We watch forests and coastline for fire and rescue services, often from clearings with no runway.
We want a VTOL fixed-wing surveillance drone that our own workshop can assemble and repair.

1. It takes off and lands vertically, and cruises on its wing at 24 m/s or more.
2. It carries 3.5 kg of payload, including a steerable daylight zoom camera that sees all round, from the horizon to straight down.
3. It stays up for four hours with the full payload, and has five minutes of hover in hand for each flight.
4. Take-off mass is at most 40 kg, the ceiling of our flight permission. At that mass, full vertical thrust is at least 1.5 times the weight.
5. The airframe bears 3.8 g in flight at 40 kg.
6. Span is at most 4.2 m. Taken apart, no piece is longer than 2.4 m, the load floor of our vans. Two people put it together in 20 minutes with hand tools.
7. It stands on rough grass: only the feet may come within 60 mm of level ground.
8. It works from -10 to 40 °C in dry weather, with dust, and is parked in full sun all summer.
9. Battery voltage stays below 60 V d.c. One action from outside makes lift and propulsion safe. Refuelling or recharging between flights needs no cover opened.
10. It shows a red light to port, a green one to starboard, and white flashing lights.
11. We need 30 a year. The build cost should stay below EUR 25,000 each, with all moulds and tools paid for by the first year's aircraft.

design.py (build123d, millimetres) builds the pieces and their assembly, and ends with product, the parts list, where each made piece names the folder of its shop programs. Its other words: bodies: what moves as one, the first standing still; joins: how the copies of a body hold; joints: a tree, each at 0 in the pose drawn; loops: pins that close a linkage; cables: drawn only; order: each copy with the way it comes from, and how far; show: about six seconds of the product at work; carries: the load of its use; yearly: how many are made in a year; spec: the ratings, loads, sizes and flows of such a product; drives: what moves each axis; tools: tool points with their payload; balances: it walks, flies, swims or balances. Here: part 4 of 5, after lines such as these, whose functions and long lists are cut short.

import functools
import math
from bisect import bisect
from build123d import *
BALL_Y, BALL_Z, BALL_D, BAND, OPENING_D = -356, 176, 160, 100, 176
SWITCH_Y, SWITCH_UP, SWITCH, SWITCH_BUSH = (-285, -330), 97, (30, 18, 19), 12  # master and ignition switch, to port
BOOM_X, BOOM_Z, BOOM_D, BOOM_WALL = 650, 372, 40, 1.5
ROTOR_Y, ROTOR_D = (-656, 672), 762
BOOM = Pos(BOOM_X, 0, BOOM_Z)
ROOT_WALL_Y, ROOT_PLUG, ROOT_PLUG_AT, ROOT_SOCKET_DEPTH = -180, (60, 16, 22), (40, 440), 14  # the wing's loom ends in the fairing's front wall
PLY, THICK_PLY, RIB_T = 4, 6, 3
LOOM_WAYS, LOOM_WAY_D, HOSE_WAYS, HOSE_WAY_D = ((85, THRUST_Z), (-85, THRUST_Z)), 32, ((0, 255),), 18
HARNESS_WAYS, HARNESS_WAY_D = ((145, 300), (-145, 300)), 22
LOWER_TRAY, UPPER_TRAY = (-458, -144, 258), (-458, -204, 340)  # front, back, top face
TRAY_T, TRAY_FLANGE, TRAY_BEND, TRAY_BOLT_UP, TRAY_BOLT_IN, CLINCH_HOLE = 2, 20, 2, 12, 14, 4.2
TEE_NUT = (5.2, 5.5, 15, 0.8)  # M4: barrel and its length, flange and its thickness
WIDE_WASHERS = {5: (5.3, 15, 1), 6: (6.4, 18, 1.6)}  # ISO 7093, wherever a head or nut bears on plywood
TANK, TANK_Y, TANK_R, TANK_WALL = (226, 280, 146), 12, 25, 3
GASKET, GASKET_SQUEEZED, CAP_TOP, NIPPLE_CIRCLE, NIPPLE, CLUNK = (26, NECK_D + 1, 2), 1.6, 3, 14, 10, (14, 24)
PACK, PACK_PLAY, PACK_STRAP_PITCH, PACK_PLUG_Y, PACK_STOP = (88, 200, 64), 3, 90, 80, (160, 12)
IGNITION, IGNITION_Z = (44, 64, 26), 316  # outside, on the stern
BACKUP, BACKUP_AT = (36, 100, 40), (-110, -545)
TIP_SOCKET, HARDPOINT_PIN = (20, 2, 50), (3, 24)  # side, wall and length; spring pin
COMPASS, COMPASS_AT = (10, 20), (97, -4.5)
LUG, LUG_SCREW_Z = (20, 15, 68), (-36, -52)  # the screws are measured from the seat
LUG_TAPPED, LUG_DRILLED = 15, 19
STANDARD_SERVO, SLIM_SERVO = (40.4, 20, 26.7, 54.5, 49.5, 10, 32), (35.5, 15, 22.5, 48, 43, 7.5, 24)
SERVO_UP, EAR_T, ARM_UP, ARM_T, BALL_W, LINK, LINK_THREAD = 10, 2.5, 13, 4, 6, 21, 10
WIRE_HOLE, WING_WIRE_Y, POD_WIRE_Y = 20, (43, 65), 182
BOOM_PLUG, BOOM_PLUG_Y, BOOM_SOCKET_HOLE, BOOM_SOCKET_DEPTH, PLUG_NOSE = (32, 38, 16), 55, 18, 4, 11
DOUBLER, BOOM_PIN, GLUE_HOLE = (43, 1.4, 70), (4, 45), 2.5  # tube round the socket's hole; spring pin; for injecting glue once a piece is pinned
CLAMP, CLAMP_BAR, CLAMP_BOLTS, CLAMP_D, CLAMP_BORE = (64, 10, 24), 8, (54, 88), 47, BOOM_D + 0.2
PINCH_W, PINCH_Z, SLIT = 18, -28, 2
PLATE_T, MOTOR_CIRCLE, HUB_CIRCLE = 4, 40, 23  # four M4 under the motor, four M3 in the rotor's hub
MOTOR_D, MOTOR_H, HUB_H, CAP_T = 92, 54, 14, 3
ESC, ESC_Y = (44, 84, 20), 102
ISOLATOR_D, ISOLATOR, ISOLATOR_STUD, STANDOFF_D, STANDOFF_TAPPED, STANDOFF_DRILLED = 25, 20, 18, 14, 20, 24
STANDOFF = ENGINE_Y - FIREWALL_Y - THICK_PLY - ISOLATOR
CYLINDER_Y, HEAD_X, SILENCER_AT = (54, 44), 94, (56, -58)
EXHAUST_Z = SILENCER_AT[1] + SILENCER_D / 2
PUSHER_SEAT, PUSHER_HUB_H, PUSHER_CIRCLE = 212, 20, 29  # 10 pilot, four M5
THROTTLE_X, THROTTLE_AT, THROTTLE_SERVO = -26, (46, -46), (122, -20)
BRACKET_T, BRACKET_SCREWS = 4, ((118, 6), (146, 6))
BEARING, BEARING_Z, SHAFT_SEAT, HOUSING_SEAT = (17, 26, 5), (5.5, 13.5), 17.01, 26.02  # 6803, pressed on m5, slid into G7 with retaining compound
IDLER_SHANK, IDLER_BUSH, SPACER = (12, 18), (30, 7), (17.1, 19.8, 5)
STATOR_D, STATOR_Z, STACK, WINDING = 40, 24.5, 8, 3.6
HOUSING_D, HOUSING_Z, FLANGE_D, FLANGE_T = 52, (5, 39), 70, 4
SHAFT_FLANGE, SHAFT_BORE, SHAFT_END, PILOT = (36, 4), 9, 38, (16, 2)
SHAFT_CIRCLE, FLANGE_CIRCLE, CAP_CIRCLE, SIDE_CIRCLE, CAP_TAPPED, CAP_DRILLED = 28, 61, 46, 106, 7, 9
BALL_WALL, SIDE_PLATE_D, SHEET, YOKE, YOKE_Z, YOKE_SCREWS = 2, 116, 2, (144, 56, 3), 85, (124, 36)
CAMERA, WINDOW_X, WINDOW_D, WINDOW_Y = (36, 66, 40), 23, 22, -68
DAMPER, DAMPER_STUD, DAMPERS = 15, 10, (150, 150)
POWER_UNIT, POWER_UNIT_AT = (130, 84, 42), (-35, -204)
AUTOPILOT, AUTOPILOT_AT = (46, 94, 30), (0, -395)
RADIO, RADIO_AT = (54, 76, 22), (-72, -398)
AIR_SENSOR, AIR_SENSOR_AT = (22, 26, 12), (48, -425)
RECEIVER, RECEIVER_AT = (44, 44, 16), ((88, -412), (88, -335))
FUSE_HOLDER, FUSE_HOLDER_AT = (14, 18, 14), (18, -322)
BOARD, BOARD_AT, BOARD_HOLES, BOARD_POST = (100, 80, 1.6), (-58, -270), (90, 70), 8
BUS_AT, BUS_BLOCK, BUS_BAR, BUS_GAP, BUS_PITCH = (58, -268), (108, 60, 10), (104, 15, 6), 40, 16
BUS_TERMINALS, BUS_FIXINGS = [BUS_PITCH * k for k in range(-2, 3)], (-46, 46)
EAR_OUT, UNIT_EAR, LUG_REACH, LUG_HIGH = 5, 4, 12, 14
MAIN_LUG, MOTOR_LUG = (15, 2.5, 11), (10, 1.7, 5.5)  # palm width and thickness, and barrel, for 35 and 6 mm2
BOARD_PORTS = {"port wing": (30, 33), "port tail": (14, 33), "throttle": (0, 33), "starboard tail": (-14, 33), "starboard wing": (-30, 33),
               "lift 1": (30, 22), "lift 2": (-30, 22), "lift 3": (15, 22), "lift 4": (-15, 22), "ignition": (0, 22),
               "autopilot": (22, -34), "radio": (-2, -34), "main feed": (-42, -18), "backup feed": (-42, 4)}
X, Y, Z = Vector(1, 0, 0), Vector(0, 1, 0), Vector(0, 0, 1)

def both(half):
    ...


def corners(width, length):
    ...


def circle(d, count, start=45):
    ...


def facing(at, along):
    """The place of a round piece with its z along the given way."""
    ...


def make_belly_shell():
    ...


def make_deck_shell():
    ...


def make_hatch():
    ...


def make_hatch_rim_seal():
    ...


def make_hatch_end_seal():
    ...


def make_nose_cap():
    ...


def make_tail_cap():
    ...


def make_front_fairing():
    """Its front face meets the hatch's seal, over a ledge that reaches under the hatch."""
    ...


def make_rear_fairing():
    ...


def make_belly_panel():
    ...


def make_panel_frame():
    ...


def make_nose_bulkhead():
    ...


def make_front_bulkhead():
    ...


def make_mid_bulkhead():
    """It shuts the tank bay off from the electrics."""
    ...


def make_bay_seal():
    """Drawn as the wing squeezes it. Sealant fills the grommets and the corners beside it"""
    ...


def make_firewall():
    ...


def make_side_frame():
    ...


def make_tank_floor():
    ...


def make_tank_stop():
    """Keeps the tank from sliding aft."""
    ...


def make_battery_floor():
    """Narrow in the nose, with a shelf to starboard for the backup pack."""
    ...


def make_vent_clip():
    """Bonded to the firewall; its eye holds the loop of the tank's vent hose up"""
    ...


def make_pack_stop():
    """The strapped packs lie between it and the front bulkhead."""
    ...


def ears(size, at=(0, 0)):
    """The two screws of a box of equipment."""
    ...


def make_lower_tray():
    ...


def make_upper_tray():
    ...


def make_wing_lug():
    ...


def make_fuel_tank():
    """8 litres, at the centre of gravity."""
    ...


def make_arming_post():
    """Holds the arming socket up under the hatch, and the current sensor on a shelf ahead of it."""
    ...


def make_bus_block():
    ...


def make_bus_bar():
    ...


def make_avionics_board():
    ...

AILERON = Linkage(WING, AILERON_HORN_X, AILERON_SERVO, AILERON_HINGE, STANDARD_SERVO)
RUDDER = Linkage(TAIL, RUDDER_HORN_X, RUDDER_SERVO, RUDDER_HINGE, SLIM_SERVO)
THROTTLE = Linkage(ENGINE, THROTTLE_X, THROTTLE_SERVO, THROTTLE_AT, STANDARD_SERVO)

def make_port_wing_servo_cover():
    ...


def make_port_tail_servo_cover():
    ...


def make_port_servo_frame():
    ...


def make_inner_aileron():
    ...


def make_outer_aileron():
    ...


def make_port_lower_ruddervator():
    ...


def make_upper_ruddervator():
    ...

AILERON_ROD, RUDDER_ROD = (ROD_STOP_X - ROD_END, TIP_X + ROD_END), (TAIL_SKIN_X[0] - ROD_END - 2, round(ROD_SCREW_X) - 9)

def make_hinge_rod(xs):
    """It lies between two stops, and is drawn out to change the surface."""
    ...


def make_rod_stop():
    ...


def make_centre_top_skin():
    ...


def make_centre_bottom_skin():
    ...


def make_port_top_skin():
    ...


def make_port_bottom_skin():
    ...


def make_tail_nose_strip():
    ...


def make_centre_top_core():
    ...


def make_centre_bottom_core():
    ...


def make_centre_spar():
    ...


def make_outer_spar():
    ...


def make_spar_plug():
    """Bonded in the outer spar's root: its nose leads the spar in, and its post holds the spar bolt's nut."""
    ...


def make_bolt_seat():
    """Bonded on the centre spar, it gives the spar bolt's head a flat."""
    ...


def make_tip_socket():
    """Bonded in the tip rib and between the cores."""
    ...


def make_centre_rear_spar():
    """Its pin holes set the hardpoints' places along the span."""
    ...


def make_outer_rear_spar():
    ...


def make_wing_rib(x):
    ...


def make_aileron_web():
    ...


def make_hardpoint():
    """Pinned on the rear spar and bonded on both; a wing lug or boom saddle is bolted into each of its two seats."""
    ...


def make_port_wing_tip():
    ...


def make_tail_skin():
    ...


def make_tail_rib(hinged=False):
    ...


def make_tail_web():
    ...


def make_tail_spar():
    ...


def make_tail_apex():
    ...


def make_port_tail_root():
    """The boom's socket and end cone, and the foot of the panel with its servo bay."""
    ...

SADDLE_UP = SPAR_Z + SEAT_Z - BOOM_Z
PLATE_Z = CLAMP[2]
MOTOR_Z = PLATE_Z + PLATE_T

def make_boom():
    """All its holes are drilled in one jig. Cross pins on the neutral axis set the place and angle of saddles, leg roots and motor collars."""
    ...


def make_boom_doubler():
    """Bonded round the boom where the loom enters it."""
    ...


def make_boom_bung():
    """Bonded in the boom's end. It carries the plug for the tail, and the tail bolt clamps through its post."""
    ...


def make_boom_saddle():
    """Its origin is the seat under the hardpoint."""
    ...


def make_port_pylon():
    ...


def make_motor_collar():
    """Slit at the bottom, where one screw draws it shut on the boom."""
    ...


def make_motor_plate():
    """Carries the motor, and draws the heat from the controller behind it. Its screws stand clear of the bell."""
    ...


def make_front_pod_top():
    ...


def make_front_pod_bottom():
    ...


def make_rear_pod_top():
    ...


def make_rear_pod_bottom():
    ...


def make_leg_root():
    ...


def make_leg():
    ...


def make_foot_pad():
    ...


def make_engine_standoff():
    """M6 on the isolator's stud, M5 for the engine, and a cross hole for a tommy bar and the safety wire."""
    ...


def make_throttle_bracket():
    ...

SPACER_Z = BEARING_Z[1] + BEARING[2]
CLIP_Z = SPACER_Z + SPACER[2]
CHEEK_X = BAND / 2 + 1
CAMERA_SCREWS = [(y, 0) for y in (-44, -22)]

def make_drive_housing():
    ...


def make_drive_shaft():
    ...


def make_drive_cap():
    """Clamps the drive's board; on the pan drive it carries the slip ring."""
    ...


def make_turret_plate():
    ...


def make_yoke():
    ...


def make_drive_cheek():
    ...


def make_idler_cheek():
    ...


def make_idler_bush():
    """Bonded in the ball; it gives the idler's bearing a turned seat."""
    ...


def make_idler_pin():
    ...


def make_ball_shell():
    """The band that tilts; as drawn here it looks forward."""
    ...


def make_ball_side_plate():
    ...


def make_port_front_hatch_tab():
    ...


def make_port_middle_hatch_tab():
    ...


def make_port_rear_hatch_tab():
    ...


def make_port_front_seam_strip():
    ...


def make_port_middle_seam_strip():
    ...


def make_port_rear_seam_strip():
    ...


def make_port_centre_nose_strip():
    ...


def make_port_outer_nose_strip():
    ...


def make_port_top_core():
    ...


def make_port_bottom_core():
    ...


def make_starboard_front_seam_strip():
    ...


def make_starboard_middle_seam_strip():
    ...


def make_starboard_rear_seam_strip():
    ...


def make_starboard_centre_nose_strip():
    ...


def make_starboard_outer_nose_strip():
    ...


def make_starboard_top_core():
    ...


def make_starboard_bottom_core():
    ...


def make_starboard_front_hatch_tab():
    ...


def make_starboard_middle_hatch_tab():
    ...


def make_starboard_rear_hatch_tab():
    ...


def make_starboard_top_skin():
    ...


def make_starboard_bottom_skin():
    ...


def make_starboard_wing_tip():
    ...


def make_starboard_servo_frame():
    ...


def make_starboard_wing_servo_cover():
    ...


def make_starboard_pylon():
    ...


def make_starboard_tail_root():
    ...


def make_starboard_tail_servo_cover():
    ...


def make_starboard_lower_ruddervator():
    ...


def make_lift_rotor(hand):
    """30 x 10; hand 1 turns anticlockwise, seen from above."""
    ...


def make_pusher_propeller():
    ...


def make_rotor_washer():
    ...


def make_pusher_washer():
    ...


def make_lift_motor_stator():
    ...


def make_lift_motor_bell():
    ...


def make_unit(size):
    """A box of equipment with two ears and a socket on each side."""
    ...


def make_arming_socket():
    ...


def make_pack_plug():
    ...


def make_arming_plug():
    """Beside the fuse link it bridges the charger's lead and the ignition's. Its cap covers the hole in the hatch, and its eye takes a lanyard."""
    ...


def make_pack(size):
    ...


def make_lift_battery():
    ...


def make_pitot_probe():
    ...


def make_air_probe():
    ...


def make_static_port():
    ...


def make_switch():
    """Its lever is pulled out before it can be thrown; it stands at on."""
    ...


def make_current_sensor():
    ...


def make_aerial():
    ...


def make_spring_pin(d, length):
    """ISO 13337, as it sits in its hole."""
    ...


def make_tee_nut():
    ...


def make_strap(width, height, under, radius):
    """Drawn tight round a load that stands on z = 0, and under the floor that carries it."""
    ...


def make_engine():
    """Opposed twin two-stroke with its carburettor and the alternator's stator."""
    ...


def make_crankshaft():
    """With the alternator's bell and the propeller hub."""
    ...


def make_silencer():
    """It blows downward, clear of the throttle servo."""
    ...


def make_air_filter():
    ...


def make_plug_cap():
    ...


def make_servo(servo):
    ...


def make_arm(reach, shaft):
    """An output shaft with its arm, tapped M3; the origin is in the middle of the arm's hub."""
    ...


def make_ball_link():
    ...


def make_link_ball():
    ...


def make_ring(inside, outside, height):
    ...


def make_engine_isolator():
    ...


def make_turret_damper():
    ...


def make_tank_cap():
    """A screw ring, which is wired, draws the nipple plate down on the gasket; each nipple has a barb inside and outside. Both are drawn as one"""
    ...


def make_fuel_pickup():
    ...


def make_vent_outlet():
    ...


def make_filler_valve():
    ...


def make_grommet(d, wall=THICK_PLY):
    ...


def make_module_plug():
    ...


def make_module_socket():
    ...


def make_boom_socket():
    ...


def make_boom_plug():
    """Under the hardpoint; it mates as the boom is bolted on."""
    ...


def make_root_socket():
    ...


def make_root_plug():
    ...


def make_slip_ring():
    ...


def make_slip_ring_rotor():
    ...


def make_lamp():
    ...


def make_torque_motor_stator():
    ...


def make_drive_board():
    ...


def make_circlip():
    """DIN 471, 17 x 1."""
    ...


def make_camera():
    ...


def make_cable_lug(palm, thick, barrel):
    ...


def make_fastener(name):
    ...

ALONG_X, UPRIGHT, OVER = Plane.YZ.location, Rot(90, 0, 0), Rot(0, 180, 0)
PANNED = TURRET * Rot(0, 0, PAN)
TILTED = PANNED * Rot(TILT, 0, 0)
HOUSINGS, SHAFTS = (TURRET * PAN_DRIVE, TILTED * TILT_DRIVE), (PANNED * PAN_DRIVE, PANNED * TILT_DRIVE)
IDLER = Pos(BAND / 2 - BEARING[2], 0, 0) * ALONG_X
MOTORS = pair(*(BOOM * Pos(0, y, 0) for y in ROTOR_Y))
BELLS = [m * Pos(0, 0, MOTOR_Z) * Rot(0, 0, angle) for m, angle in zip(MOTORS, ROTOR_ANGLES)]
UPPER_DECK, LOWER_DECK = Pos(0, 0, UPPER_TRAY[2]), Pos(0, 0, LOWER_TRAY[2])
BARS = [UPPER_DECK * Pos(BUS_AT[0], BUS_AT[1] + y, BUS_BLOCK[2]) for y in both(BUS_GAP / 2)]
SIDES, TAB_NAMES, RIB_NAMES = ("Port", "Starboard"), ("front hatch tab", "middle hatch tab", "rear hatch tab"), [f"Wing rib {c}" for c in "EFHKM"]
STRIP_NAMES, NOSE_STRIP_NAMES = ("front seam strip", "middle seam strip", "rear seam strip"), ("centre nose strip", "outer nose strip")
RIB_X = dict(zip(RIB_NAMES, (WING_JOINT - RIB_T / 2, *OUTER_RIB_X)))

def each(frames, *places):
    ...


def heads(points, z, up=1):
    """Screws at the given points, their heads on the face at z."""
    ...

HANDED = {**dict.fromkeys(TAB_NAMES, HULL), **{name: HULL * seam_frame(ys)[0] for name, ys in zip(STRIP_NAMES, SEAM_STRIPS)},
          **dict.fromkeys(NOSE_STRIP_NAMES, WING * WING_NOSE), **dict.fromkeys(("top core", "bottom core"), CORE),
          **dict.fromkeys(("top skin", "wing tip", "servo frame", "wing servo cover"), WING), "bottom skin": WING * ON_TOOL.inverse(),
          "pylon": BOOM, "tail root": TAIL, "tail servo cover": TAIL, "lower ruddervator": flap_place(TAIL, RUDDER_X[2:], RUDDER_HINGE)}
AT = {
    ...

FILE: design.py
    "Motor collar": (COLLARS := each(MOTORS, *(Pos(0, y) for y in both(CLAMP_BOLTS[1] / 2)))),
    "Pinch screw": each(COLLARS, facing((PINCH_W / 2, 0, PINCH_Z), X)),
    "Plate screw": each(MOTORS, *heads(corners(*CLAMP_BOLTS), MOTOR_Z)),
    "Motor plate": each(MOTORS, Pos(0, 0, PLATE_Z)),
    "Motor screw": each(MOTORS, *heads(circle(MOTOR_CIRCLE, 4), PLATE_Z, -1)),
    "Lift motor stator": each(MOTORS, Pos(0, 0, MOTOR_Z)),
    "Lift motor bell": BELLS,
    "Speed controller": each(MOTORS, Pos(0, ESC_Y, MOTOR_Z)),
    "Controller screw": each(MOTORS, *heads(ears(ESC, (0, ESC_Y)), MOTOR_Z + UNIT_EAR)),
    "Clockwise rotor": each(BELLS[::3], Pos(0, 0, MOTOR_H + HUB_H / 2)),
    "Anticlockwise rotor": each(BELLS[1:3], Pos(0, 0, MOTOR_H + HUB_H / 2)),
    "Rotor washer": each(BELLS, Pos(0, 0, MOTOR_H + HUB_H)),
    "Rotor screw": each(BELLS, *heads(circle(HUB_CIRCLE, 4), MOTOR_H + HUB_H + CAP_T)),
    # camera turret
    "Turret damper": each([LOWER_DECK * Pos(0, BALL_Y)], *heads(corners(*DAMPERS), 0)),
    "Damper nut": each([LOWER_DECK * Pos(0, BALL_Y)], *heads(corners(*DAMPERS), -TRAY_T, -1), *heads(corners(*DAMPERS), DAMPER + SHEET)),
    "Turret plate": [HOUSINGS[0] * Pos(0, 0, HOUSING_Z[0] + FLANGE_T)],
    "Drive housing": HOUSINGS,
    "Housing screw": each(HOUSINGS[:1], *heads(circle(FLANGE_CIRCLE, 4), HOUSING_Z[0] + FLANGE_T + SHEET)) + each(HOUSINGS[1:], *heads(circle(FLANGE_CIRCLE, 4), HOUSING_Z[0] - SHEET, -1)),
    "Drive shaft": SHAFTS,
    "Bearing outer ring": each(HOUSINGS, *(Pos(0, 0, z) for z in BEARING_Z)) + [TILTED * IDLER],
    "Bearing inner ring": each(SHAFTS, *(Pos(0, 0, z) for z in BEARING_Z)) + [PANNED * IDLER],
    "Bearing spacer": each(SHAFTS, Pos(0, 0, SPACER_Z)),
    "Circlip": each(SHAFTS, Pos(0, 0, CLIP_Z)),
    "Torque motor stator": each(HOUSINGS, Pos(0, 0, STATOR_Z)),
    "Torque motor rotor": each(SHAFTS, Pos(0, 0, STATOR_Z)),
    "Encoder ring": each(SHAFTS, Pos(0, 0, SHAFT_END - 4)),
    "Drive board": each(HOUSINGS, Pos(0, 0, HOUSING_Z[1])),
    "Drive cap": (CAPS := each(HOUSINGS, Pos(0, 0, HOUSING_Z[1] + 1.6))),
    "Cap screw": each(CAPS, *heads(circle(CAP_CIRCLE, 3, 90), 5)),
    **dict.fromkeys(("Slip ring", "Slip ring rotor"), [CAPS[0] * Pos(0, 0, 3)]),
    "Yoke": [PANNED * Pos(0, 0, YOKE_Z)],
    "Pan shaft screw": each([PANNED], *heads(circle(SHAFT_CIRCLE, 4), YOKE_Z, -1)),
    "Tilt shaft screw": each(SHAFTS[1:], *heads(circle(SHAFT_CIRCLE, 4), -16, -1)),
    "Yoke screw": each([PANNED], *heads(corners(*YOKE_SCREWS), YOKE_Z + YOKE[2])),
    "Drive cheek": [PANNED], "Idler cheek": [PANNED], "Ball shell": [TILTED],
    "Idler bush": [TILTED * Pos(BAND / 2, 0) * ALONG_X],
    "Idler pin": [PANNED * facing((CHEEK_X, 0, 0), -X)],
    "Ball side plate": (SIDE_PLATE := [TILTED * Pos(-BAND / 2, 0) * ALONG_X]),
    "Side plate screw": each(SIDE_PLATE, *heads(circle(SIDE_CIRCLE, 4), 0, -1)),
    "Camera": [TILTED * Pos(WINDOW_X, 0)],
    "Camera screw": [TILTED * facing((BAND / 2 - 4, y, z), X) for y, z in CAMERA_SCREWS],
    "Camera window": [TILTED * facing((WINDOW_X, WINDOW_Y, 0), -Y)],
}


# ---------------------------------------------------------------- what each piece is

GREY, PALE, ANODISED = "#8b9094 paint", "#d9d8d0 paint", "anodised aluminium"
PIECES = {}


def thread(d, start, way, length, male=False):
    return {"male": male, "d": d, "pitch": {2.5: 0.45, 3: 0.5, 4: 0.7, 5: 0.8, 6: 1, 12: 1, 24: 1.5}[d], "from": list(Vector(start)), "to": list(Vector(start) + way * length)}


def tapped(d, points, z, depth):
    """Tapped holes from the face at z; a negative depth goes down."""
    return [thread(d, (x, y, z), Z, depth) for x, y in points]


def made(material, finish, *names, **more):
    for name in names:
        for piece in [f"{side} {name}" for side in SIDES] if name in HANDED else [name]:
            PIECES[piece] = {"folder": piece.lower().replace(" ", "_"), "material": material, "finish": finish, **more}


def bought(name, sold_as, material, finish, grams, **more):
    PIECES[name] = {"bought": sold_as, "material": material, "finish": finish, "grams": grams, **more}


made("ASA", GREY, "Belly shell", "Deck shell", "Hatch", "Centre top skin", "Centre bottom skin", "top skin", "bottom skin", "Tail skin")
made("ASA", "#74787c paint", "Belly panel")
made("ASA", "grey plastic", *STRIP_NAMES, *NOSE_STRIP_NAMES, "Tail nose strip")
made("foam", "#e6dfc4 plastic", "Centre top core", "Centre bottom core", "top core", "bottom core")  # rigid polyurethane foam
made("PA12", GREY, "Nose cap", "Tail cap", "Front wing fairing", "Rear wing fairing", "wing tip", "wing servo cover", "Inner aileron", "Outer aileron", "Tail apex",
     "tail root", "tail servo cover", "Upper ruddervator", "lower ruddervator", "pylon", "Leg root", "Leg", "Front pod top", "Front pod bottom", "Rear pod top", "Rear pod bottom")
made("PA12", PALE, "Ball shell", "Drive cheek", "Idler cheek")
made("PA12", "black plastic", *TAB_NAMES, "servo frame", "Panel frame", "Bus block", "Boom bung", "Drive cap", "Arming post", "Spar plug", "Bolt seat", "Rod stop", "Vent clip",
     "Tip socket")
made("plywood", "plywood", "Nose bulkhead", "Front bulkhead", "Battery floor", "Pack stop", *RIB_NAMES, "Aileron web", "Tail rib", "Tail hinge rib", "Tail web")
# The tank bay is sealed with fuel-proof epoxy paint, the belly's inside too, and the edge of the filler valve's hole and both faces of the hull's skin round and under it; the firewall's paint is intumescent
made("plywood", PALE, "Mid bulkhead", "Firewall", "Side frame", "Tank floor", "Tank stop")
made("aluminium 7075-T6", "aluminium", "Centre spar", "Centre rear spar", "Outer spar", "Outer rear spar", "Tail spar")
made("stainless steel 304", "stainless steel", "Aileron hinge rod", "Tail hinge rod")
made("aluminium 6061-T6", GREY, "Boom")
made("aluminium 6061-T6", ANODISED, "Hardpoint", "Boom doubler")
made("aluminium 6061-T6", ANODISED, "Motor collar", threads=[thread(4, (-SLIT / 2, 0, PINCH_Z), -X, (PINCH_W - SLIT) / 2),
                                                             *tapped(4, [(x, 0) for x in both(CLAMP_BOLTS[0] / 2)], CLAMP[2], -CLAMP_BAR)])
made("aluminium 6061-T6", "black anodised aluminium", "Turret plate", "Yoke", "Ball side plate")
made("aluminium 6061-T6", ANODISED, "Wing lug", threads=[thread(6, (0, 0, 0), -Z, LUG_TAPPED), *(thread(5, (-LUG[0] / 2, 0, z), X, LUG[0]) for z in LUG_SCREW_Z)])
made("aluminium 6061-T6", ANODISED, "Boom saddle", threads=[thread(6, (0, 0, 0), -Z, SADDLE_UP - BOOM_D / 2)])
made("aluminium 6061-T6", ANODISED, "Motor plate", threads=tapped(3, ears(ESC, (0, ESC_Y)), PLATE_T, -PLATE_T))
made("aluminium 6061-T6", ANODISED, "Engine standoff", threads=[thread(6, (0, 0, 0), Z, STANDOFF_TAPPED), thread(5, (0, 0, STANDOFF), -Z, STANDOFF_TAPPED)])
made("aluminium 6061-T6", "black anodised aluminium", "Throttle bracket", threads=[thread(3, (0, p.Y, p.Z), -X, BRACKET_T) for p in THROTTLE.ear_holes])
made("aluminium 6061-T6", "aluminium", "Drive housing", threads=tapped(3, circle(FLANGE_CIRCLE, 4), HOUSING_Z[0], FLANGE_T) + tapped(2.5, circle(CAP_CIRCLE, 3, 90), HOUSING_Z[1], -CAP_TAPPED))
made("aluminium 7075-T6", "aluminium", "Drive shaft", threads=tapped(3, circle(SHAFT_CIRCLE, 4), 0, SHAFT_FLANGE[1]))
made("aluminium 7075-T6", "aluminium", "Idler pin", "Idler bush", "Bearing spacer")
made("aluminium 5052-H32", "black anodised aluminium", "Lower tray", "Upper tray")
made("copper", "copper", "Bus bar", threads=tapped(6, [(x, 0) for x in BUS_TERMINALS], BUS_BAR[2], -BUS_BAR[2]))
made("HDPE", "white plastic", "Fuel tank")
made("rubber EPDM", "dark grey rubber", "Foot pad")
made("FR4", "green", "Avionics board")

MOTOR = "brushless outrunner motor 8020, 135 KV, 50 V, 55 A, 85 A peak, with Hall sensor for parking"
PETROL_ENGINE = "two-stroke opposed twin petrol engine 60 cc, 4 kW, with carburettor and 500 W starter-alternator"
SERVO, TAIL_SERVO = "servo 40 x 20, metal gears 300:1, 8.4 V 4 A, 3 N m", "servo 35 x 15, metal gears 320:1, 8.4 V 3 A, 2.2 N m"
TORQUE_MOTOR, BALL_LINK, SLIP_RING = "frameless torque motor 40 x 8, bore 17, 0.1 N m, 24 V", "ball link M3", "capsule slip ring 22, 12 ways, 2 A"
bought("Lift motor stator", MOTOR, "steel and copper", "copper", 420, threads=tapped(4, circle(MOTOR_CIRCLE, 4), 0, 8))
bought("Lift motor bell", MOTOR, "aluminium", "black anodised aluminium", 270, threads=tapped(3, circle(HUB_CIRCLE, 4), MOTOR_H, -11))
bought("Clockwise rotor", "carbon propeller 30 x 10, clockwise", "carbon fibre", "black plastic", 110)
bought("Anticlockwise rotor", "carbon propeller 30 x 10, anticlockwise", "carbon fibre", "black plastic", 110)
bought("Rotor washer", "propeller washer 36, four holes on 23", "aluminium", "black anodised aluminium", 7)
bought("Speed controller", "brushless speed controller 60 V 100 A, with input capacitors", "aluminium", "black anodised aluminium", 120)
bought("Engine", PETROL_ENGINE, "aluminium", "aluminium", 1750, threads=[thread(4, (THROTTLE.ears_x, y, z), X, 10) for y, z in BRACKET_SCREWS]
       + tapped(4, [(s * SILENCER_AT[0], y + dy) for s, y in zip((1, -1), CYLINDER_Y) for dy in both(14)], EXHAUST_Z, 12)
       + [thread(24, (0, THROTTLE_AT[0], THROTTLE_AT[1] - 16), -Z, 8, True)])
bought("Crankshaft", PETROL_ENGINE, "steel", "aluminium", 520, threads=tapped(5, circle(PUSHER_CIRCLE, 4), PUSHER_SEAT, -14))
bought("Throttle arm", PETROL_ENGINE, "steel", "zinc steel", 8, threads=tapped(3, [(0, THROTTLE.arm)], ARM_T / 2, -ARM_T))
bought("Silencer", "silencer for a 30 cc cylinder", "aluminium", "black anodised aluminium", 90)
bought("Air filter", "screw-on gauze air filter M24 x 1.5", "aluminium", "black anodised aluminium", 18, threads=[thread(24, (0, 0, 0), Z, 8)])
bought("Plug cap", "shielded spark plug cap CM6", "silicone", "black rubber", 15)
bought("Ignition unit", "twin electronic ignition unit 4.8 to 6 V, 1 A", "aluminium", "aluminium", 150)
bought("Pusher propeller", "carbon pusher propeller 20 x 15", "carbon fibre", "#9a9ea6 plastic", 120)
bought("Pusher washer", "propeller washer 44, four holes on 29", "aluminium", "aluminium", 11)
bought("Engine isolator", "bonded vibration mount 25 x 20 M6, chloroprene, two studs 18", "steel and rubber", "black rubber", 31,
       threads=[thread(6, (0, 0, 0), -Z, ISOLATOR_STUD, True), thread(6, (0, 0, ISOLATOR), Z, ISOLATOR_STUD, True)])
bought("Tank cap", "petrol tank screw cap 54 x 5, with barbed feed, fill and vent nipples and level sensor", "aluminium", ANODISED, 55)
bought("Cap gasket", "flat gasket 26 x 51 x 2", "rubber FKM", "black rubber", 2)
bought("Fuel pick-up", "weighted felt fuel filter (clunk) 14 x 24", "brass and felt", "brass", 14)
bought("Vent outlet", "fuel vent tube 6 with flame arrester", "aluminium", "aluminium", 6)
bought("Harness grommet", "flanged grommet for a hole of 22", "rubber NBR", "black rubber", 2)
bought("Bay seal", "self-adhesive closed-cell NBR foam strip 4 x 6", "foam", "black rubber", 1)
bought("Loom grommet", "flanged grommet for a hole of 32", "rubber NBR", "black rubber", 4)
bought("Hose grommet", "flanged grommet for a hole of 18", "rubber NBR", "black rubber", 2)
bought("Boom grommet", "flanged grommet for a hole of 20", "rubber NBR", "black rubber", 2)
bought("Filler valve", "petrol filler valve M12 x 1", "aluminium", "aluminium", 10, threads=[thread(12, (0, 0, 0), -Z, 10, True)])
for name, grams in (("Hatch rim seal", 1), ("Hatch end seal", 0.3)):
    bought(name, "self-adhesive closed-cell EPDM foam strip 2 x 2", "foam", "#8b9094 rubber", grams)
bought("Pitot probe", "pitot probe 8, with one nipple", "stainless steel", "stainless steel", 18)
bought("Static port", "flush static port 4, with flange and nipple", "aluminium", "aluminium", 1)
bought("Air probe", "outside air temperature probe in a domed shield 14 x 10, 3.3 V 0.01 W", "ASA", "white plastic", 3)
bought("Switch", "sealed locking toggle switch M12 x 1, on-off, two poles, 20 A 28 V DC", "PBT and brass", "nickel", 30, threads=[thread(SWITCH_BUSH, (0, 0, -1), Z, 10, True)])
bought("Current sensor", "Hall current sensor 400 A, window 13, 5 V 0.1 W", "PBT", "black plastic", 18)
bought("Aerial", "self-adhesive dipole aerial 70 x 14, with coaxial lead", "FR4", "black plastic", 4)
bought("Tray nut", "tee nut M4 x 5.5, four prongs, steel", "mild steel", "zinc steel", 1.4, threads=[thread(4, (0, 0, TEE_NUT[3]), -Z, TEE_NUT[1] + TEE_NUT[3])])
for name, (d, length), grams in (("Boom pin", BOOM_PIN, 1.9), ("Hardpoint pin", HARDPOINT_PIN, 0.6)):
    bought(name, f"slotted spring pin ISO 13337 {d} x {length}, light duty", "stainless spring steel 301", "stainless steel", grams)
for name, size in (("Lug washer", 5), ("Isolator washer", 6)):
    _, across, thick = WIDE_WASHERS[size]
    bought(name, f"large or penny washer ISO7093 M{size}, {across} x {thick}, zinc steel", "mild steel", "zinc steel", round(0.0054 * across ** 2 * thick, 1))
bought("Servo", SERVO, "aluminium", "black plastic", 68)
bought("Servo arm", SERVO, "aluminium", "black anodised aluminium", 6, threads=tapped(3, [(0, AILERON.arm)], ARM_T / 2, -ARM_T))
bought("Tail servo", TAIL_SERVO, "aluminium", "black plastic", 40)
bought("Tail servo arm", TAIL_SERVO, "aluminium", "black anodised aluminium", 5, threads=tapped(3, [(0, RUDDER.arm)], ARM_T / 2, -ARM_T))
bought("Ball link", BALL_LINK, "aluminium", "black anodised aluminium", 1.2, threads=[thread(3, (0, LINK, 0), -Y, LINK_THREAD)])
bought("Link ball", BALL_LINK, "brass", "brass", 1.3)
bought("Red lamp", "LED position lamp, red, 8.4 V 2 W", "PC", "#e0405c plastic", 9)
bought("Green lamp", "LED position lamp, green, 8.4 V 2 W", "PC", "#7fe6a0 plastic", 9)
bought("Strobe lamp", "LED strobe lamp, white, 8.4 V 2 W", "PC", "white plastic", 9)
bought("Module plug", "keyed blind-mate plug 14, 8 ways, 5 A", "PBT", "black plastic", 6)
bought("Module socket", "keyed blind-mate socket 14, 8 ways, 5 A", "PBT", "black plastic", 6)
bought("Boom plug", "keyed floating blind-mate plug 32 x 38, 4 ways of 100 A and 12 of 5 A", "PBT", "black plastic", 42)
bought("Boom socket", "keyed blind-mate socket 32 x 38, 4 ways of 100 A and 12 of 5 A", "PBT", "black plastic", 28)
bought("Root plug", "keyed latching plug 60 x 16, 4 ways of 100 A and 20 of 5 A", "PBT", "black plastic", 40)
bought("Root socket", "keyed panel socket 60 x 16, 4 ways of 100 A and 20 of 5 A", "PBT", "black plastic", 26)
bought("Pack plug", "keyed two-pole power plug 60 V 350 A, pins 10", "PA6", "black plastic", 46)
bought("Charge fuse", "fuse holder with a blade fuse 58 V 15 A", "PA6", "black plastic", 8)
bought("Compass", "potted three-axis compass sensor 5 V 0.1 W", "ABS", "black plastic", 3)
bought("Lift battery", "lithium polymer pack 6S 22.2 V 18 Ah 25 C, with protection board and thermistor", "lithium polymer", "#2a3f66 plastic", 2300)
bought("Backup battery", "lithium polymer pack 2S 7.4 V 6 Ah, with protection board and thermistor", "lithium polymer", "#2a3f66 plastic", 280)
bought("Power unit", "generator power management unit 500 W with fan, starter drive and balancing chargers for 12 and 2 cells; outputs 24 V 5 A, 8.4 V 15 A", "aluminium", "aluminium", 480)
bought("Autopilot", "autopilot 5 V 3 W, three inertial sensors on dampers, barometers", "aluminium", "#d9772b plastic", 80)
bought("Radio", "command and video radio 8.4 V 10 W, with two aerial sockets", "aluminium", "black anodised aluminium", 130)
bought("Airspeed sensor", "differential pressure airspeed sensor 5 V 0.1 W", "ABS", "black plastic", 10)
bought("Satellite receiver", "satellite receiver with aerial 5 V 0.5 W", "ABS", "black plastic", 35)
bought("Arming socket", "anti-spark isolator socket 60 V 350 A, with four auxiliary contacts of 20 A", "PA6", "black plastic", 48)
bought("Arming plug", "anti-spark isolator plug with 350 A fuse link and two links of 20 A", "PA6", "red plastic", 48)
bought("Main lug", "angled cable lug 35 mm2, M6", "copper", "tin", 11)
bought("Cable lug", "angled cable lug 6 mm2, M6", "copper", "tin", 2.1)
for name, length in (("Tank strap", 800), ("Battery strap", 550), ("Backup strap", 220)):
    bought(name, f"hook and loop strap 20 x {length}", "fabric", "black", length / 50, flexible=True)
bought("Turret damper", "bonded vibration mount 15 x 15 M4, two studs 10", "steel and rubber", "black rubber", 8,
       threads=[thread(4, (0, 0, 0), -Z, DAMPER_STUD, True), thread(4, (0, 0, DAMPER), Z, DAMPER_STUD, True)])
bought("Torque motor stator", TORQUE_MOTOR, "steel and copper", "copper", 60)
bought("Torque motor rotor", TORQUE_MOTOR, "steel", "nickel", 22)
bought("Encoder ring", "magnetic encoder ring 24, bore 17", "steel", "blackened steel", 6)
bought("Drive board", "gimbal motor driver 24 V, 8 A a phase, round, with absolute encoder reader and gyro", "FR4", "green", 12)
bought("Circlip", "shaft circlip DIN 471 17 x 1, groove 16.2 x 1.1", "spring steel", "blackened steel", 0.8, flexible=True)
bought("Slip ring", SLIP_RING, "ABS", "black plastic", 16)
bought("Slip ring rotor", SLIP_RING, "ABS", "black plastic", 4)
bought("Camera", "daylight camera block, 10 x zoom, with video interface board, 24 V 4 W", "aluminium", "black plastic", 160, threads=[thread(3, (CAMERA[0] / 2, y, z), -X, 7) for y, z in CAMERA_SCREWS])
bought("Camera window", "coated optical window 22 x 2", "glass", "#101418 plastic", 2)
FASTENERS = {
    "Hatch screw": "ISO7380 M4x8", "Hatch insert": "INSERT M4x6", "Panel screw": "TAPPING 2.9x9.5", "Tray screw": "ISO7380 M4x10", "Switch nut": "ISO4035 M12x1",
    "Lug screw": "ISO7380 M5x20", "Equipment screw": "ISO4762 M3x8", "Board screw": "ISO4762 M3x6", "Bus bar screw": "TAPPING 2.9x13", "Terminal screw": "ISO4762 M6x10",
    "Clinch nut": "CLINCH M3", "Board post": f"STANDOFF M3x{BOARD_POST + TRAY_T}", "Arming screw": "TAPPING 2.9x13", "Filler nut": "ISO4035 M12x1",
    "Tip screw": "TAPPING 2.9x9.5", "Rod screw": "ISO7380 M5x8", "Rod insert": "INSERT M5x8", "Tail washer": "ISO7089 M4", "Ignition screw": "TAPPING 2.9x13",
    "Isolator nut": "ISO7040 M6", "Engine screw": "ISO4762 M5x16", "Silencer screw": "ISO4762 M4x40", "Bracket screw": "ISO4762 M4x10", "Pusher screw": "ISO4762 M5x35",
    "Wing bolt": "ISO4762 M6x30", "Spar bolt": "ISO4762 M4x16", "Spar nut": "ISO10511 M4", "Tail bolt": "ISO4762 M4x55", "Tail nut": "ISO10511 M4",
    "Servo screw": "TAPPING 2.9x9.5", "Throttle servo screw": "ISO4762 M3x6", "Cover screw": "TAPPING 2.2x6.5", "Link screw": "ISO4762 M3x10", "Horn insert": "INSERT M3x4",
    "Aileron pushrod": f"ROD M3x{AILERON.rod_length}", "Tail pushrod": f"ROD M3x{RUDDER.rod_length}", "Throttle pushrod": f"ROD M3x{THROTTLE.rod_length}",
    "Pushrod nut": "ISO4032 M3", "Leg screw": "TAPPING 2.9x9.5", "Pod screw": "TAPPING 2.9x13", "Pinch screw": "ISO4762 M4x16", "Plate screw": "ISO4762 M4x12",
    "Motor screw": "ISO4762 M4x10", "Controller screw": "ISO4762 M3x8",
    "Rotor screw": "ISO4762 M3x25", "Damper nut": "ISO10511 M4", "Housing screw": "ISO7380 M3x6", "Cap screw": "ISO4762 M2.5x12", "Pan shaft screw": "ISO7380 M3x6",
    "Tilt shaft screw": "ISO4762 M3x20", "Yoke screw": "TAPPING 2.9x13", "Side plate screw": "TAPPING 2.9x9.5", "Camera screw": "ISO4762 M3x10",
}
# Engine and rotors shake the whole aircraft, so every machine screw is locked, but for those that are undone in the field
FIELD_SCREWS = ("Hatch screw", "Wing bolt", "Spar bolt", "Tail bolt")
SCREW_LOCKS = {name: " with thread lock" for name, size in FASTENERS.items() if size.startswith(("ISO4762", "ISO7380")) and name not in FIELD_SCREWS}
SCREW_LOCKS["Equipment screw"] = " with nylon patch"  # a liquid lock would crack the units' ABS cases
PIECES.update({name: {"bought": size + SCREW_LOCKS.get(name, "")} for name, size in FASTENERS.items()})
PIECES.update({f"Bearing {ring} ring": {"bought": "BEARING 6803"} for ring in ("outer", "inner")})


def copies(name, piece=None):
    piece = make_fastener(FASTENERS[name]) if piece is None else piece
    return [place * piece for place in AT[name]]


if __name__ == "__main__":
    assembly = Compound(children=[
        *copies("Belly shell", make_belly_shell()),  # Belly shell
        *copies("Deck shell", make_deck_shell()),  # Deck shell
        *copies("Hatch", make_hatch()),  # Hatch
        *copies("Centre top skin", make_centre_top_skin()),  # Centre top skin
        *copies("Centre bottom skin", make_centre_bottom_skin()),  # Centre bottom skin
        *copies("Port top skin", make_port_top_skin()),  # Port top skin
        *copies("Starboard top skin", make_starboard_top_skin()),  # Starboard top skin
        *copies("Port bottom skin", make_port_bottom_skin()),  # Port bottom skin
        *copies("Starboard bottom skin", make_starboard_bottom_skin()),  # Starboard bottom skin
        *copies("Tail skin", make_tail_skin()),  # Tail skin
        *copies("Belly panel", make_belly_panel()),  # Belly panel
        *copies("Nose cap", make_nose_cap()),  # Nose cap
        *copies("Tail cap", make_tail_cap()),  # Tail cap
        *copies("Front wing fairing", make_front_fairing()),  # Front wing fairing
        *copies("Rear wing fairing", make_rear_fairing()),  # Rear wing fairing
        *copies("Port wing tip", make_port_wing_tip()),  # Port wing tip
        *copies("Starboard wing tip", make_starboard_wing_tip()),  # Starboard wing tip
        *copies("Port wing servo cover", make_port_wing_servo_cover()),  # Port wing servo cover
        *copies("Starboard wing servo cover", make_starboard_wing_servo_cover()),  # Starboard wing servo cover
        *copies("Inner aileron", make_inner_aileron()),  # Inner aileron
        *copies("Outer aileron", make_outer_aileron()),  # Outer aileron
        *copies("Tail apex", make_tail_apex()),  # Tail apex
        *copies("Port tail root", make_port_tail_root()),  # Port tail root
        *copies("Starboard tail root", make_starboard_tail_root()),  # Starboard tail root
        *copies("Port tail servo cover", make_port_tail_servo_cover()),  # Port tail servo cover
        *copies("Starboard tail servo cover", make_starboard_tail_servo_cover()),  # Starboard tail servo cover
        *copies("Upper ruddervator", make_upper_ruddervator()),  # Upper ruddervator
        *copies("Port lower ruddervator", make_port_lower_ruddervator()),  # Port lower ruddervator
        *copies("Starboard lower ruddervator", make_starboard_lower_ruddervator()),  # Starboard lower ruddervator
        *copies("Port pylon", make_port_pylon()),  # Port pylon
        *copies("Starboard pylon", make_starboard_pylon()),  # Starboard pylon
        *copies("Leg root", make_leg_root()),  # Leg root
        *copies("Leg", make_leg()),  # Leg
        *copies("Front pod top", make_front_pod_top()),  # Front pod top
        *copies("Front pod bottom", make_front_pod_bottom()),  # Front pod bottom
        *copies("Rear pod top", make_rear_pod_top()),  # Rear pod top
        *copies("Rear pod bottom", make_rear_pod_bottom()),  # Rear pod bottom
        *copies("Ball shell", make_ball_shell()),  # Ball shell
        *copies("Drive cheek", make_drive_cheek()),  # Drive cheek
        *copies("Idler cheek", make_idler_cheek()),  # Idler cheek
        *copies("Port front hatch tab", make_port_front_hatch_tab()),  # Port front hatch tab
        *copies("Starboard front hatch tab", make_starboard_front_hatch_tab()),  # Starboard front hatch tab
        *copies("Port middle hatch tab", make_port_middle_hatch_tab()),  # Port middle hatch tab
        *copies("Starboard middle hatch tab", make_starboard_middle_hatch_tab()),  # Starboard middle hatch tab
        *copies("Port rear hatch tab", make_port_rear_hatch_tab()),  # Port rear hatch tab
        *copies("Starboard rear hatch tab", make_starboard_rear_hatch_tab()),  # Starboard rear hatch tab
        *copies("Port servo frame", make_port_servo_frame()),  # Port servo frame
        *copies("Starboard servo frame", make_starboard_servo_frame()),  # Starboard servo frame
        *copies("Panel frame", make_panel_frame()),  # Panel frame
        *copies("Bus block", make_bus_block()),  # Bus block
        *copies("Boom bung", make_boom_bung()),  # Boom bung
        *copies("Drive cap", make_drive_cap()),  # Drive cap
        *copies("Arming post", make_arming_post()),  # Arming post
        *copies("Spar plug", make_spar_plug()),  # Spar plug
        *copies("Bolt seat", make_bolt_seat()),  # Bolt seat
        *copies("Tip socket", make_tip_socket()),  # Tip socket
        *copies("Port front seam strip", make_port_front_seam_strip()),  # Port front seam strip
        *copies("Starboard front seam strip", make_starboard_front_seam_strip()),  # Starboard front seam strip
        *copies("Port middle seam strip", make_port_middle_seam_strip()),  # Port middle seam strip
        *copies("Starboard middle seam strip", make_starboard_middle_seam_strip()),  # Starboard middle seam strip
        *copies("Port rear seam strip", make_port_rear_seam_strip()),  # Port rear seam strip
        *copies("Starboard rear seam strip", make_starboard_rear_seam_strip()),  # Starboard rear seam strip
        *copies("Port centre nose strip", make_port_centre_nose_strip()),  # Port centre nose strip
        *copies("Starboard centre nose strip", make_starboard_centre_nose_strip()),  # Starboard centre nose strip
        *copies("Port outer nose strip", make_port_outer_nose_strip()),  # Port outer nose strip
        *copies("Starboard outer nose strip", make_starboard_outer_nose_strip()),  # Starboard outer nose strip
        *copies("Port top core", make_port_top_core()),  # Port top core
        *copies("Starboard top core", make_starboard_top_core()),  # Starboard top core
        *copies("Port bottom core", make_port_bottom_core()),  # Port bottom core
        *copies("Starboard bottom core", make_starboard_bottom_core()),  # Starboard bottom core
        *copies("Centre top core", make_centre_top_core()),  # Centre top core
        *copies("Centre bottom core", make_centre_bottom_core()),  # Centre bottom core
        *copies("Tail nose strip", make_tail_nose_strip()),  # Tail nose strip
        *copies("Rod stop", make_rod_stop()),  # Rod stop
        *copies("Vent clip", make_vent_clip()),  # Vent clip
        *copies("Nose bulkhead", make_nose_bulkhead()),  # Nose bulkhead
        *copies("Front bulkhead", make_front_bulkhead()),  # Front bulkhead
        *copies("Mid bulkhead", make_mid_bulkhead()),  # Mid bulkhead
        *copies("Firewall", make_firewall()),  # Firewall
        *copies("Side frame", make_side_frame()),  # Side frame
        *copies("Tank floor", make_tank_floor()),  # Tank floor
        *copies("Battery floor", make_battery_floor()),  # Battery floor
        *copies("Tank stop", make_tank_stop()),  # Tank stop
        *copies("Pack stop", make_pack_stop()),  # Pack stop
        *copies("Wing rib E", make_wing_rib(RIB_X["Wing rib E"])),  # Wing rib E
        *copies("Wing rib F", make_wing_rib(RIB_X["Wing rib F"])),  # Wing rib F
        *copies("Wing rib H", make_wing_rib(RIB_X["Wing rib H"])),  # Wing rib H
        *copies("Wing rib K", make_wing_rib(RIB_X["Wing rib K"])),  # Wing rib K
        *copies("Wing rib M", make_wing_rib(RIB_X["Wing rib M"])),  # Wing rib M
        *copies("Aileron web", make_aileron_web()),  # Aileron web
        *copies("Tail rib", make_tail_rib()),  # Tail rib
        *copies("Tail hinge rib", make_tail_rib(hinged=True)),  # Tail hinge rib
        *copies("Tail web", make_tail_web()),  # Tail web
        *copies("Centre spar", make_centre_spar()),  # Centre spar
        *copies("Centre rear spar", make_centre_rear_spar()),  # Centre rear spar
        *copies("Outer spar", make_outer_spar()),  # Outer spar
        *copies("Outer rear spar", make_outer_rear_spar()),  # Outer rear spar
        *copies("Tail spar", make_tail_spar()),  # Tail spar
        *copies("Aileron hinge rod", make_hinge_rod(AILERON_ROD)),  # Aileron hinge rod
        *copies("Tail hinge rod", make_hinge_rod(RUDDER_ROD)),  # Tail hinge rod
        *copies("Boom", make_boom()),  # Boom
        *copies("Boom doubler", make_boom_doubler()),  # Boom doubler
        *copies("Hardpoint", make_hardpoint()),  # Hardpoint
        *copies("Motor collar", make_motor_collar()),  # Motor collar
        *copies("Turret plate", make_turret_plate()),  # Turret plate
        *copies("Yoke", make_yoke()),  # Yoke
        *copies("Ball side plate", make_ball_side_plate()),  # Ball side plate
        *copies("Wing lug", make_wing_lug()),  # Wing lug
        *copies("Boom saddle", make_boom_saddle()),  # Boom saddle
        *copies("Motor plate", make_motor_plate()),  # Motor plate
        *copies("Engine standoff", make_engine_standoff()),  # Engine standoff
        *copies("Throttle bracket", make_throttle_bracket()),  # Throttle bracket
        *copies("Drive housing", make_drive_housing()),  # Drive housing
        *copies("Drive shaft", make_drive_shaft()),  # Drive shaft
        *copies("Idler pin", make_idler_pin()),  # Idler pin
        *copies("Idler bush", make_idler_bush()),  # Idler bush
        *copies("Bearing spacer", make_ring(*SPACER)),  # Bearing spacer
        *copies("Lower tray", make_lower_tray()),  # Lower tray
        *copies("Upper tray", make_upper_tray()),  # Upper tray
        *copies("Bus bar", make_bus_bar()),  # Bus bar
        *copies("Fuel tank", make_fuel_tank()),  # Fuel tank
        *copies("Foot pad", make_foot_pad()),  # Foot pad
        *copies("Avionics board", make_avionics_board()),  # Avionics board
        *copies("Lift motor stator", make_lift_motor_stator()),  # Lift motor stator
        *copies("Lift motor bell", make_lift_motor_bell()),  # Lift motor bell
        *copies("Clockwise rotor", make_lift_rotor(-1)),  # Clockwise rotor
        *copies("Anticlockwise rotor", make_lift_rotor(1)),  # Anticlockwise rotor
        *copies("Rotor washer", make_rotor_washer()),  # Rotor washer
        *copies("Speed controller", make_unit(ESC)),  # Speed controller
        *copies("Engine", make_engine()),  # Engine
        *copies("Crankshaft", make_crankshaft()),  # Crankshaft
        *copies("Throttle arm", make_arm(THROTTLE.arm, 21.9)),  # Throttle arm
        *copies("Silencer", make_silencer()),  # Silencer
        *copies("Air filter", make_air_filter()),  # Air filter
        *copies("Plug cap", make_plug_cap()),  # Plug cap
        *copies("Ignition unit", make_unit(IGNITION)),  # Ignition unit
        *copies("Pusher propeller", make_pusher_propeller()),  # Pusher propeller
        *copies("Pusher washer", make_pusher_washer()),  # Pusher washer
        *copies("Engine isolator", make_engine_isolator()),  # Engine isolator
        *copies("Tank cap", make_tank_cap()),  # Tank cap
        *copies("Cap gasket", make_ring(*GASKET)),  # Cap gasket
        *copies("Fuel pick-up", make_fuel_pickup()),  # Fuel pick-up
        *copies("Vent outlet", make_vent_outlet()),  # Vent outlet
        *copies("Bay seal", make_bay_seal()),  # Bay seal
        *copies("Harness grommet", make_grommet(HARNESS_WAY_D, PLY)),  # Harness grommet
        *copies("Loom grommet", make_grommet(LOOM_WAY_D)),  # Loom grommet
        *copies("Hose grommet", make_grommet(HOSE_WAY_D)),  # Hose grommet
        *copies("Boom grommet", make_grommet(WIRE_HOLE)),  # Boom grommet
        *copies("Filler valve", make_filler_valve()),  # Filler valve
        *copies("Hatch rim seal", make_hatch_rim_seal()),  # Hatch rim seal
        *copies("Hatch end seal", make_hatch_end_seal()),  # Hatch end seal
        *copies("Pitot probe", make_pitot_probe()),  # Pitot probe
        *copies("Static port", make_static_port()),  # Static port
        *copies("Air probe", make_air_probe()),  # Air probe
        *copies("Switch", make_switch()),  # Switch
        *copies("Current sensor", make_current_sensor()),  # Current sensor
        *copies("Aerial", make_aerial()),  # Aerial
        *copies("Tray nut", make_tee_nut()),  # Tray nut
        *copies("Boom pin", make_spring_pin(*BOOM_PIN)),  # Boom pin
        *copies("Hardpoint pin", make_spring_pin(*HARDPOINT_PIN)),  # Hardpoint pin
        *copies("Lug washer", make_ring(*WIDE_WASHERS[5])),  # Lug washer
        *copies("Isolator washer", make_ring(*WIDE_WASHERS[6])),  # Isolator washer
        *copies("Servo", make_servo(STANDARD_SERVO)),  # Servo
        *copies("Servo arm", make_arm(AILERON.arm, ARM_UP - 0.1)),  # Servo arm
        *copies("Tail servo", make_servo(SLIM_SERVO)),  # Tail servo
        *copies("Tail servo arm", make_arm(RUDDER.arm, ARM_UP - 0.1)),  # Tail servo arm

        *copies("Ball link", make_ball_link()),  # Ball link
        *copies("Link ball", make_link_ball()),  # Link ball
        *copies("Red lamp", make_lamp()),  # Red lamp
        *copies("Green lamp", make_lamp()),  # Green lamp
        *copies("Strobe lamp", make_lamp()),  # Strobe lamp
        *copies("Module plug", make_module_plug()),  # Module plug
        *copies("Module socket", make_module_socket()),  # Module socket
        *copies("Boom plug", make_boom_plug()),  # Boom plug
        *copies("Boom socket", make_boom_socket()),  # Boom socket
        *copies("Root plug", make_root_plug()),  # Root plug
        *copies("Root socket", make_root_socket()),  # Root socket
        *copies("Pack plug", make_pack_plug()),  # Pack plug
        *copies("Charge fuse", make_unit(FUSE_HOLDER)),  # Charge fuse
        *copies("Compass", make_ring(0, *COMPASS)),  # Compass
        *copies("Lift battery", make_lift_battery()),  # Lift battery
        *copies("Backup battery", make_pack(BACKUP)),  # Backup battery
        *copies("Power unit", make_unit(POWER_UNIT)),  # Power unit
        *copies("Autopilot", make_unit(AUTOPILOT)),  # Autopilot
        *copies("Radio", make_unit(RADIO)),  # Radio
        *copies("Airspeed sensor", make_unit(AIR_SENSOR)),  # Airspeed sensor
        *copies("Satellite receiver", make_unit(RECEIVER)),  # Satellite receiver
        *copies("Arming socket", make_arming_socket()),  # Arming socket
        *copies("Arming plug", make_arming_plug()),  # Arming plug
        *copies("Main lug", make_cable_lug(*MAIN_LUG)),  # Main lug
        *copies("Cable lug", make_cable_lug(*MOTOR_LUG)),  # Cable lug
        *copies("Tank strap", make_strap(TANK[0], TANK[2], PLY, TANK_R)),  # Tank strap
        *copies("Battery strap", make_strap(2 * PACK[0], PACK[2], PLY, 4)),  # Battery strap
        *copies("Backup strap", make_strap(BACKUP[0], BACKUP[2], PLY, 4)),  # Backup strap
        *copies("Turret damper", make_turret_damper()),  # Turret damper
        *copies("Torque motor stator", make_torque_motor_stator()),  # Torque motor stator
        *copies("Torque motor rotor", make_ring(BEARING[0], 24.7, STACK)),  # Torque motor rotor
        *copies("Encoder ring", make_ring(BEARING[0], 24, 4)),  # Encoder ring
        *copies("Drive board", make_drive_board()),  # Drive board
        *copies("Circlip", make_circlip()),  # Circlip
        *copies("Slip ring", make_slip_ring()),  # Slip ring
        *copies("Slip ring rotor", make_slip_ring_rotor()),  # Slip ring rotor
        *copies("Camera", make_camera()),  # Camera
        *copies("Camera window", make_ring(0, WINDOW_D, 2)),  # Camera window
        *copies("Hatch screw"),  # Hatch screw
        *copies("Hatch insert"),  # Hatch insert
        *copies("Panel screw"),  # Panel screw
        *copies("Tray screw"),  # Tray screw
        *copies("Switch nut"),  # Switch nut
        *copies("Ignition screw"),  # Ignition screw
        *copies("Lug screw"),  # Lug screw
        *copies("Equipment screw"),  # Equipment screw
        *copies("Board screw"),  # Board screw
        *copies("Bus bar screw"),  # Bus bar screw
        *copies("Terminal screw"),  # Terminal screw
        *copies("Clinch nut"),  # Clinch nut
        *copies("Board post"),  # Board post
        *copies("Arming screw"),  # Arming screw
        *copies("Filler nut"),  # Filler nut
        *copies("Tip screw"),  # Tip screw
        *copies("Rod screw"),  # Rod screw
        *copies("Rod insert"),  # Rod insert
        *copies("Tail washer"),  # Tail washer
        *copies("Isolator nut"),  # Isolator nut
        *copies("Engine screw"),  # Engine screw
        *copies("Silencer screw"),  # Silencer screw
        *copies("Bracket screw"),  # Bracket screw
        *copies("Pusher screw"),  # Pusher screw
        *copies("Wing bolt"),  # Wing bolt
        *copies("Spar bolt"),  # Spar bolt
        *copies("Spar nut"),  # Spar nut
        *copies("Tail bolt"),  # Tail bolt
        *copies("Tail nut"),  # Tail nut
        *copies("Servo screw"),  # Servo screw
        *copies("Throttle servo screw"),  # Throttle servo screw
        *copies("Cover screw"),  # Cover screw
        *copies("Link screw"),  # Link screw
        *copies("Horn insert"),  # Horn insert
        *copies("Aileron pushrod"),  # Aileron pushrod
        *copies("Tail pushrod"),  # Tail pushrod
        *copies("Throttle pushrod"),  # Throttle pushrod
        *copies("Pushrod nut"),  # Pushrod nut
        *copies("Leg screw"),  # Leg screw
        *copies("Pod screw"),  # Pod screw
        *copies("Pinch screw"),  # Pinch screw
        *copies("Plate screw"),  # Plate screw
        *copies("Motor screw"),  # Motor screw
        *copies("Controller screw"),  # Controller screw
        *copies("Rotor screw"),  # Rotor screw
        *copies("Damper nut"),  # Damper nut
        *copies("Housing screw"),  # Housing screw
        *copies("Cap screw"),  # Cap screw
        *copies("Pan shaft screw"),  # Pan shaft screw
        *copies("Tilt shaft screw"),  # Tilt shaft screw
        *copies("Yoke screw"),  # Yoke screw
        *copies("Side plate screw"),  # Side plate screw
        *copies("Camera screw"),  # Camera screw
        *copies("Bearing outer ring", make_ring(20.4, *BEARING[1:])),  # Bearing outer ring
        *copies("Bearing inner ring", make_ring(BEARING[0], 19.9, BEARING[2])),  # Bearing inner ring
    ])


# ---------------------------------------------------------------- cables and hoses
# Rail       Source                                     Rating           Loads, and the cable to each
# lift       two 6S packs in series, fused arming plug  44 V, 350 A      four speed controllers (35 A in hover, 85 A for seconds); 35 mm2 to the bus bars, 6 mm2 and 100 A contacts on
# generator  starter-alternator, three phases           500 W            power unit, by 3 x 1.5 mm2; it charges the packs at 6 A and starts from them at 12 A, through the arming plug and a 15 A fuse
# payload    power unit                                 24 V, 5 A        pan drive's board; camera and tilt drive's board through the slip ring
# servo      power unit or 2S pack, by master switch    8.4 V, 15 A      five servos (3 to 4 A at stall, a 5 A fuse each), four lamps and the radio, from the avionics board's ideal diodes
# avionics   two regulators on the avionics board       5 V, 2 A         autopilot; receivers, airspeed and current sensors and the wing tips' compasses from the autopilot's ports
# ignition   third regulator, switched by the autopilot 5 V, 1 A         ignition unit, through the arming plug and the ignition switch; two shielded leads to the plugs, one to the Hall pick-up
# Each lift motor has three phase leads and a Hall lead to its controller, and brakes electrically; each torque motor and encoder sits on its drive's board.
# The power unit reads the fuel level and every cell and thermistor of the three packs, keeps the 2S pack charged, and has a data cable to the autopilot.
# Stop: the arming plug, pulled from outside, opens three circuits: the only feed of the lift bus, the lead of charger and starter, and the ignition's supply.
# The ignition switch stops the engine alone, and so does a lost signal from the autopilot. The master switch opens both feeds of the avionics board.
# Grey cables and the generator's have several cores in one sheath, and the plug leads return by their shields; each is one line here
# Power and engine leads are of silicone, and hoses are wired on their barbs. Small plugs, ties and service loops are left out

CABLES = []
RED, BLACK, SIGNAL, HOSE = "red rubber", "black rubber", "grey rubber", "yellow rubber"


def handed(vector, side):
    """A port point or direction, taken to side 1 (port) or 2 (starboard)."""
    v = Vector(vector)
    return Vector(v.X if side == 1 else -v.X, v.Y, v.Z)


def within(frame, *points):
    return [(frame * Pos(*p)).position for p in points]


def cable(d, finish, *points, side=1, on="airframe", ends_on=None, bend=3.5):
    """A cable in straight runs through the points, each corner bent to so many diameters."""
    p = [handed(point, side) for point in points]
    ways = [(b - a).normalized() for a, b in zip(p, p[1:])]
    through = [(p[0], ways[0])]
    for corner, a, b in zip(p[1:], ways, ways[1:]):
        half = math.radians(a.get_angle(b)) / 2
        back = max(bend * d * math.tan(half), d)
        through += [(corner - a * back, a), (corner + b * back, b)]
    CABLES.append({"d": d, "finish": finish, "through": [[on, list(q), list(w)] for q, w in through] + [[ends_on or on, list(p[-1]), list(ways[-1])]]})


def lead(apart, *points, d=1.2, **more):
    """Plus, minus and signal side by side."""
    for k, finish in enumerate((BLACK, RED, SIGNAL), -1):
        cable(d, finish, *(Vector(p) + Vector(apart) * (k * d) for p in points), **more)


def socket(size, at, end, x=0, deck=UPPER_TRAY[2], out=0):
    """The front (-1) or rear socket of a box of equipment, or a point that far out from it."""
    return Vector(at[0] + x, at[1] + end * (size[1] / 2 - 2 + out), deck + 0.75 * size[2] - 2.5)


def port(name):
    return Vector(BOARD_AT[0] + BOARD_PORTS[name][0], BOARD_AT[1] + BOARD_PORTS[name][1], UPPER_TRAY[2] + BOARD_POST + BOARD[2])


def terminal(bar, k):
    return BARS[bar].position + (BUS_TERMINALS[k], LUG_REACH, BUS_BAR[2] + LUG_HIGH)


def over(point, z):
    return Vector(point.X, point.Y, z)


LOOM_Z, DUCT_Z = 458, 418  # between the wing and its fairing, and through the cores
LANES = {"front": (60, 55, 51), "rear": (46, 41, 37), "tail": 32, "wing": 26, "compass": 21}  # x of each cable at the root plug


def through_root(d, finish, start, side, lane, y, *onward, z=DUCT_Z):
    """From the upper tray to the root plug; and from its socket over the wing, down into it and outward."""
    start, face, high = [handed(p, side) for p in start], AT["Root plug"][0].position.Y, ROOT_PLUG_AT[1]
    cable(d, finish, *start, over(start[-1], 400), (lane, face - ROOT_PLUG[2] - 24, high), (lane, face - ROOT_PLUG[2], high), side=side)
    cable(d, finish, (lane, face + ROOT_SOCKET_DEPTH, high), (lane, -154, high), (lane, -108, LOOM_Z), (lane, y, LOOM_Z), (lane, y, z), *onward, side=side)


def to_boom_plug(y):
    return BOOM_X - BOOM_PLUG[0] / 2, y, DUCT_Z


def from_boom_socket(x, shift, z):
    return within(BOOM, *((x, BOOM_PLUG_Y + shift, height) for height in (DOUBLER[0] / 2 - BOOM_SOCKET_DEPTH, z)))


for n, motor in enumerate(each([BOOM], *(Pos(0, y) for y in ROTOR_Y for _ in SIDES))):
    side, rear = n % 2 + 1, n // 2
    wires = ((4.5, RED, terminal(0, (4, 0, 3, 1)[n]), -4.2), (4.5, BLACK, terminal(1, (4, 0, 3, 1)[n]), 0.6), (2.5, SIGNAL, port(f"lift {n + 1}"), 4.6))
    for (d, finish, start, shift), lane in zip(wires, LANES["rear" if rear else "front"]):
        y, top = WING_WIRE_Y[rear] + shift, MOTOR_Z + 12.5
        through_root(d, finish, [start], side, lane, y, to_boom_plug(y))
        cable(d, finish, *from_boom_socket(shift, 4 if rear else -4, -8.5),
              *within(motor, (shift, POD_WIRE_Y, -8.5), (shift, POD_WIRE_Y, top), (shift, ESC_Y + ESC[1] / 2 - 2, top)), side=side)
    for d, x in ((4, -7), (4, -2), (4, 3), (2, 7)):
        cable(d, BLACK, *within(motor, (x, ESC_Y - ESC[1] / 2 + 2, MOTOR_Z + 13), (x, 46, MOTOR_Z + 5), (x, math.sqrt(28 ** 2 - x ** 2), MOTOR_Z + 4.5)), side=side)
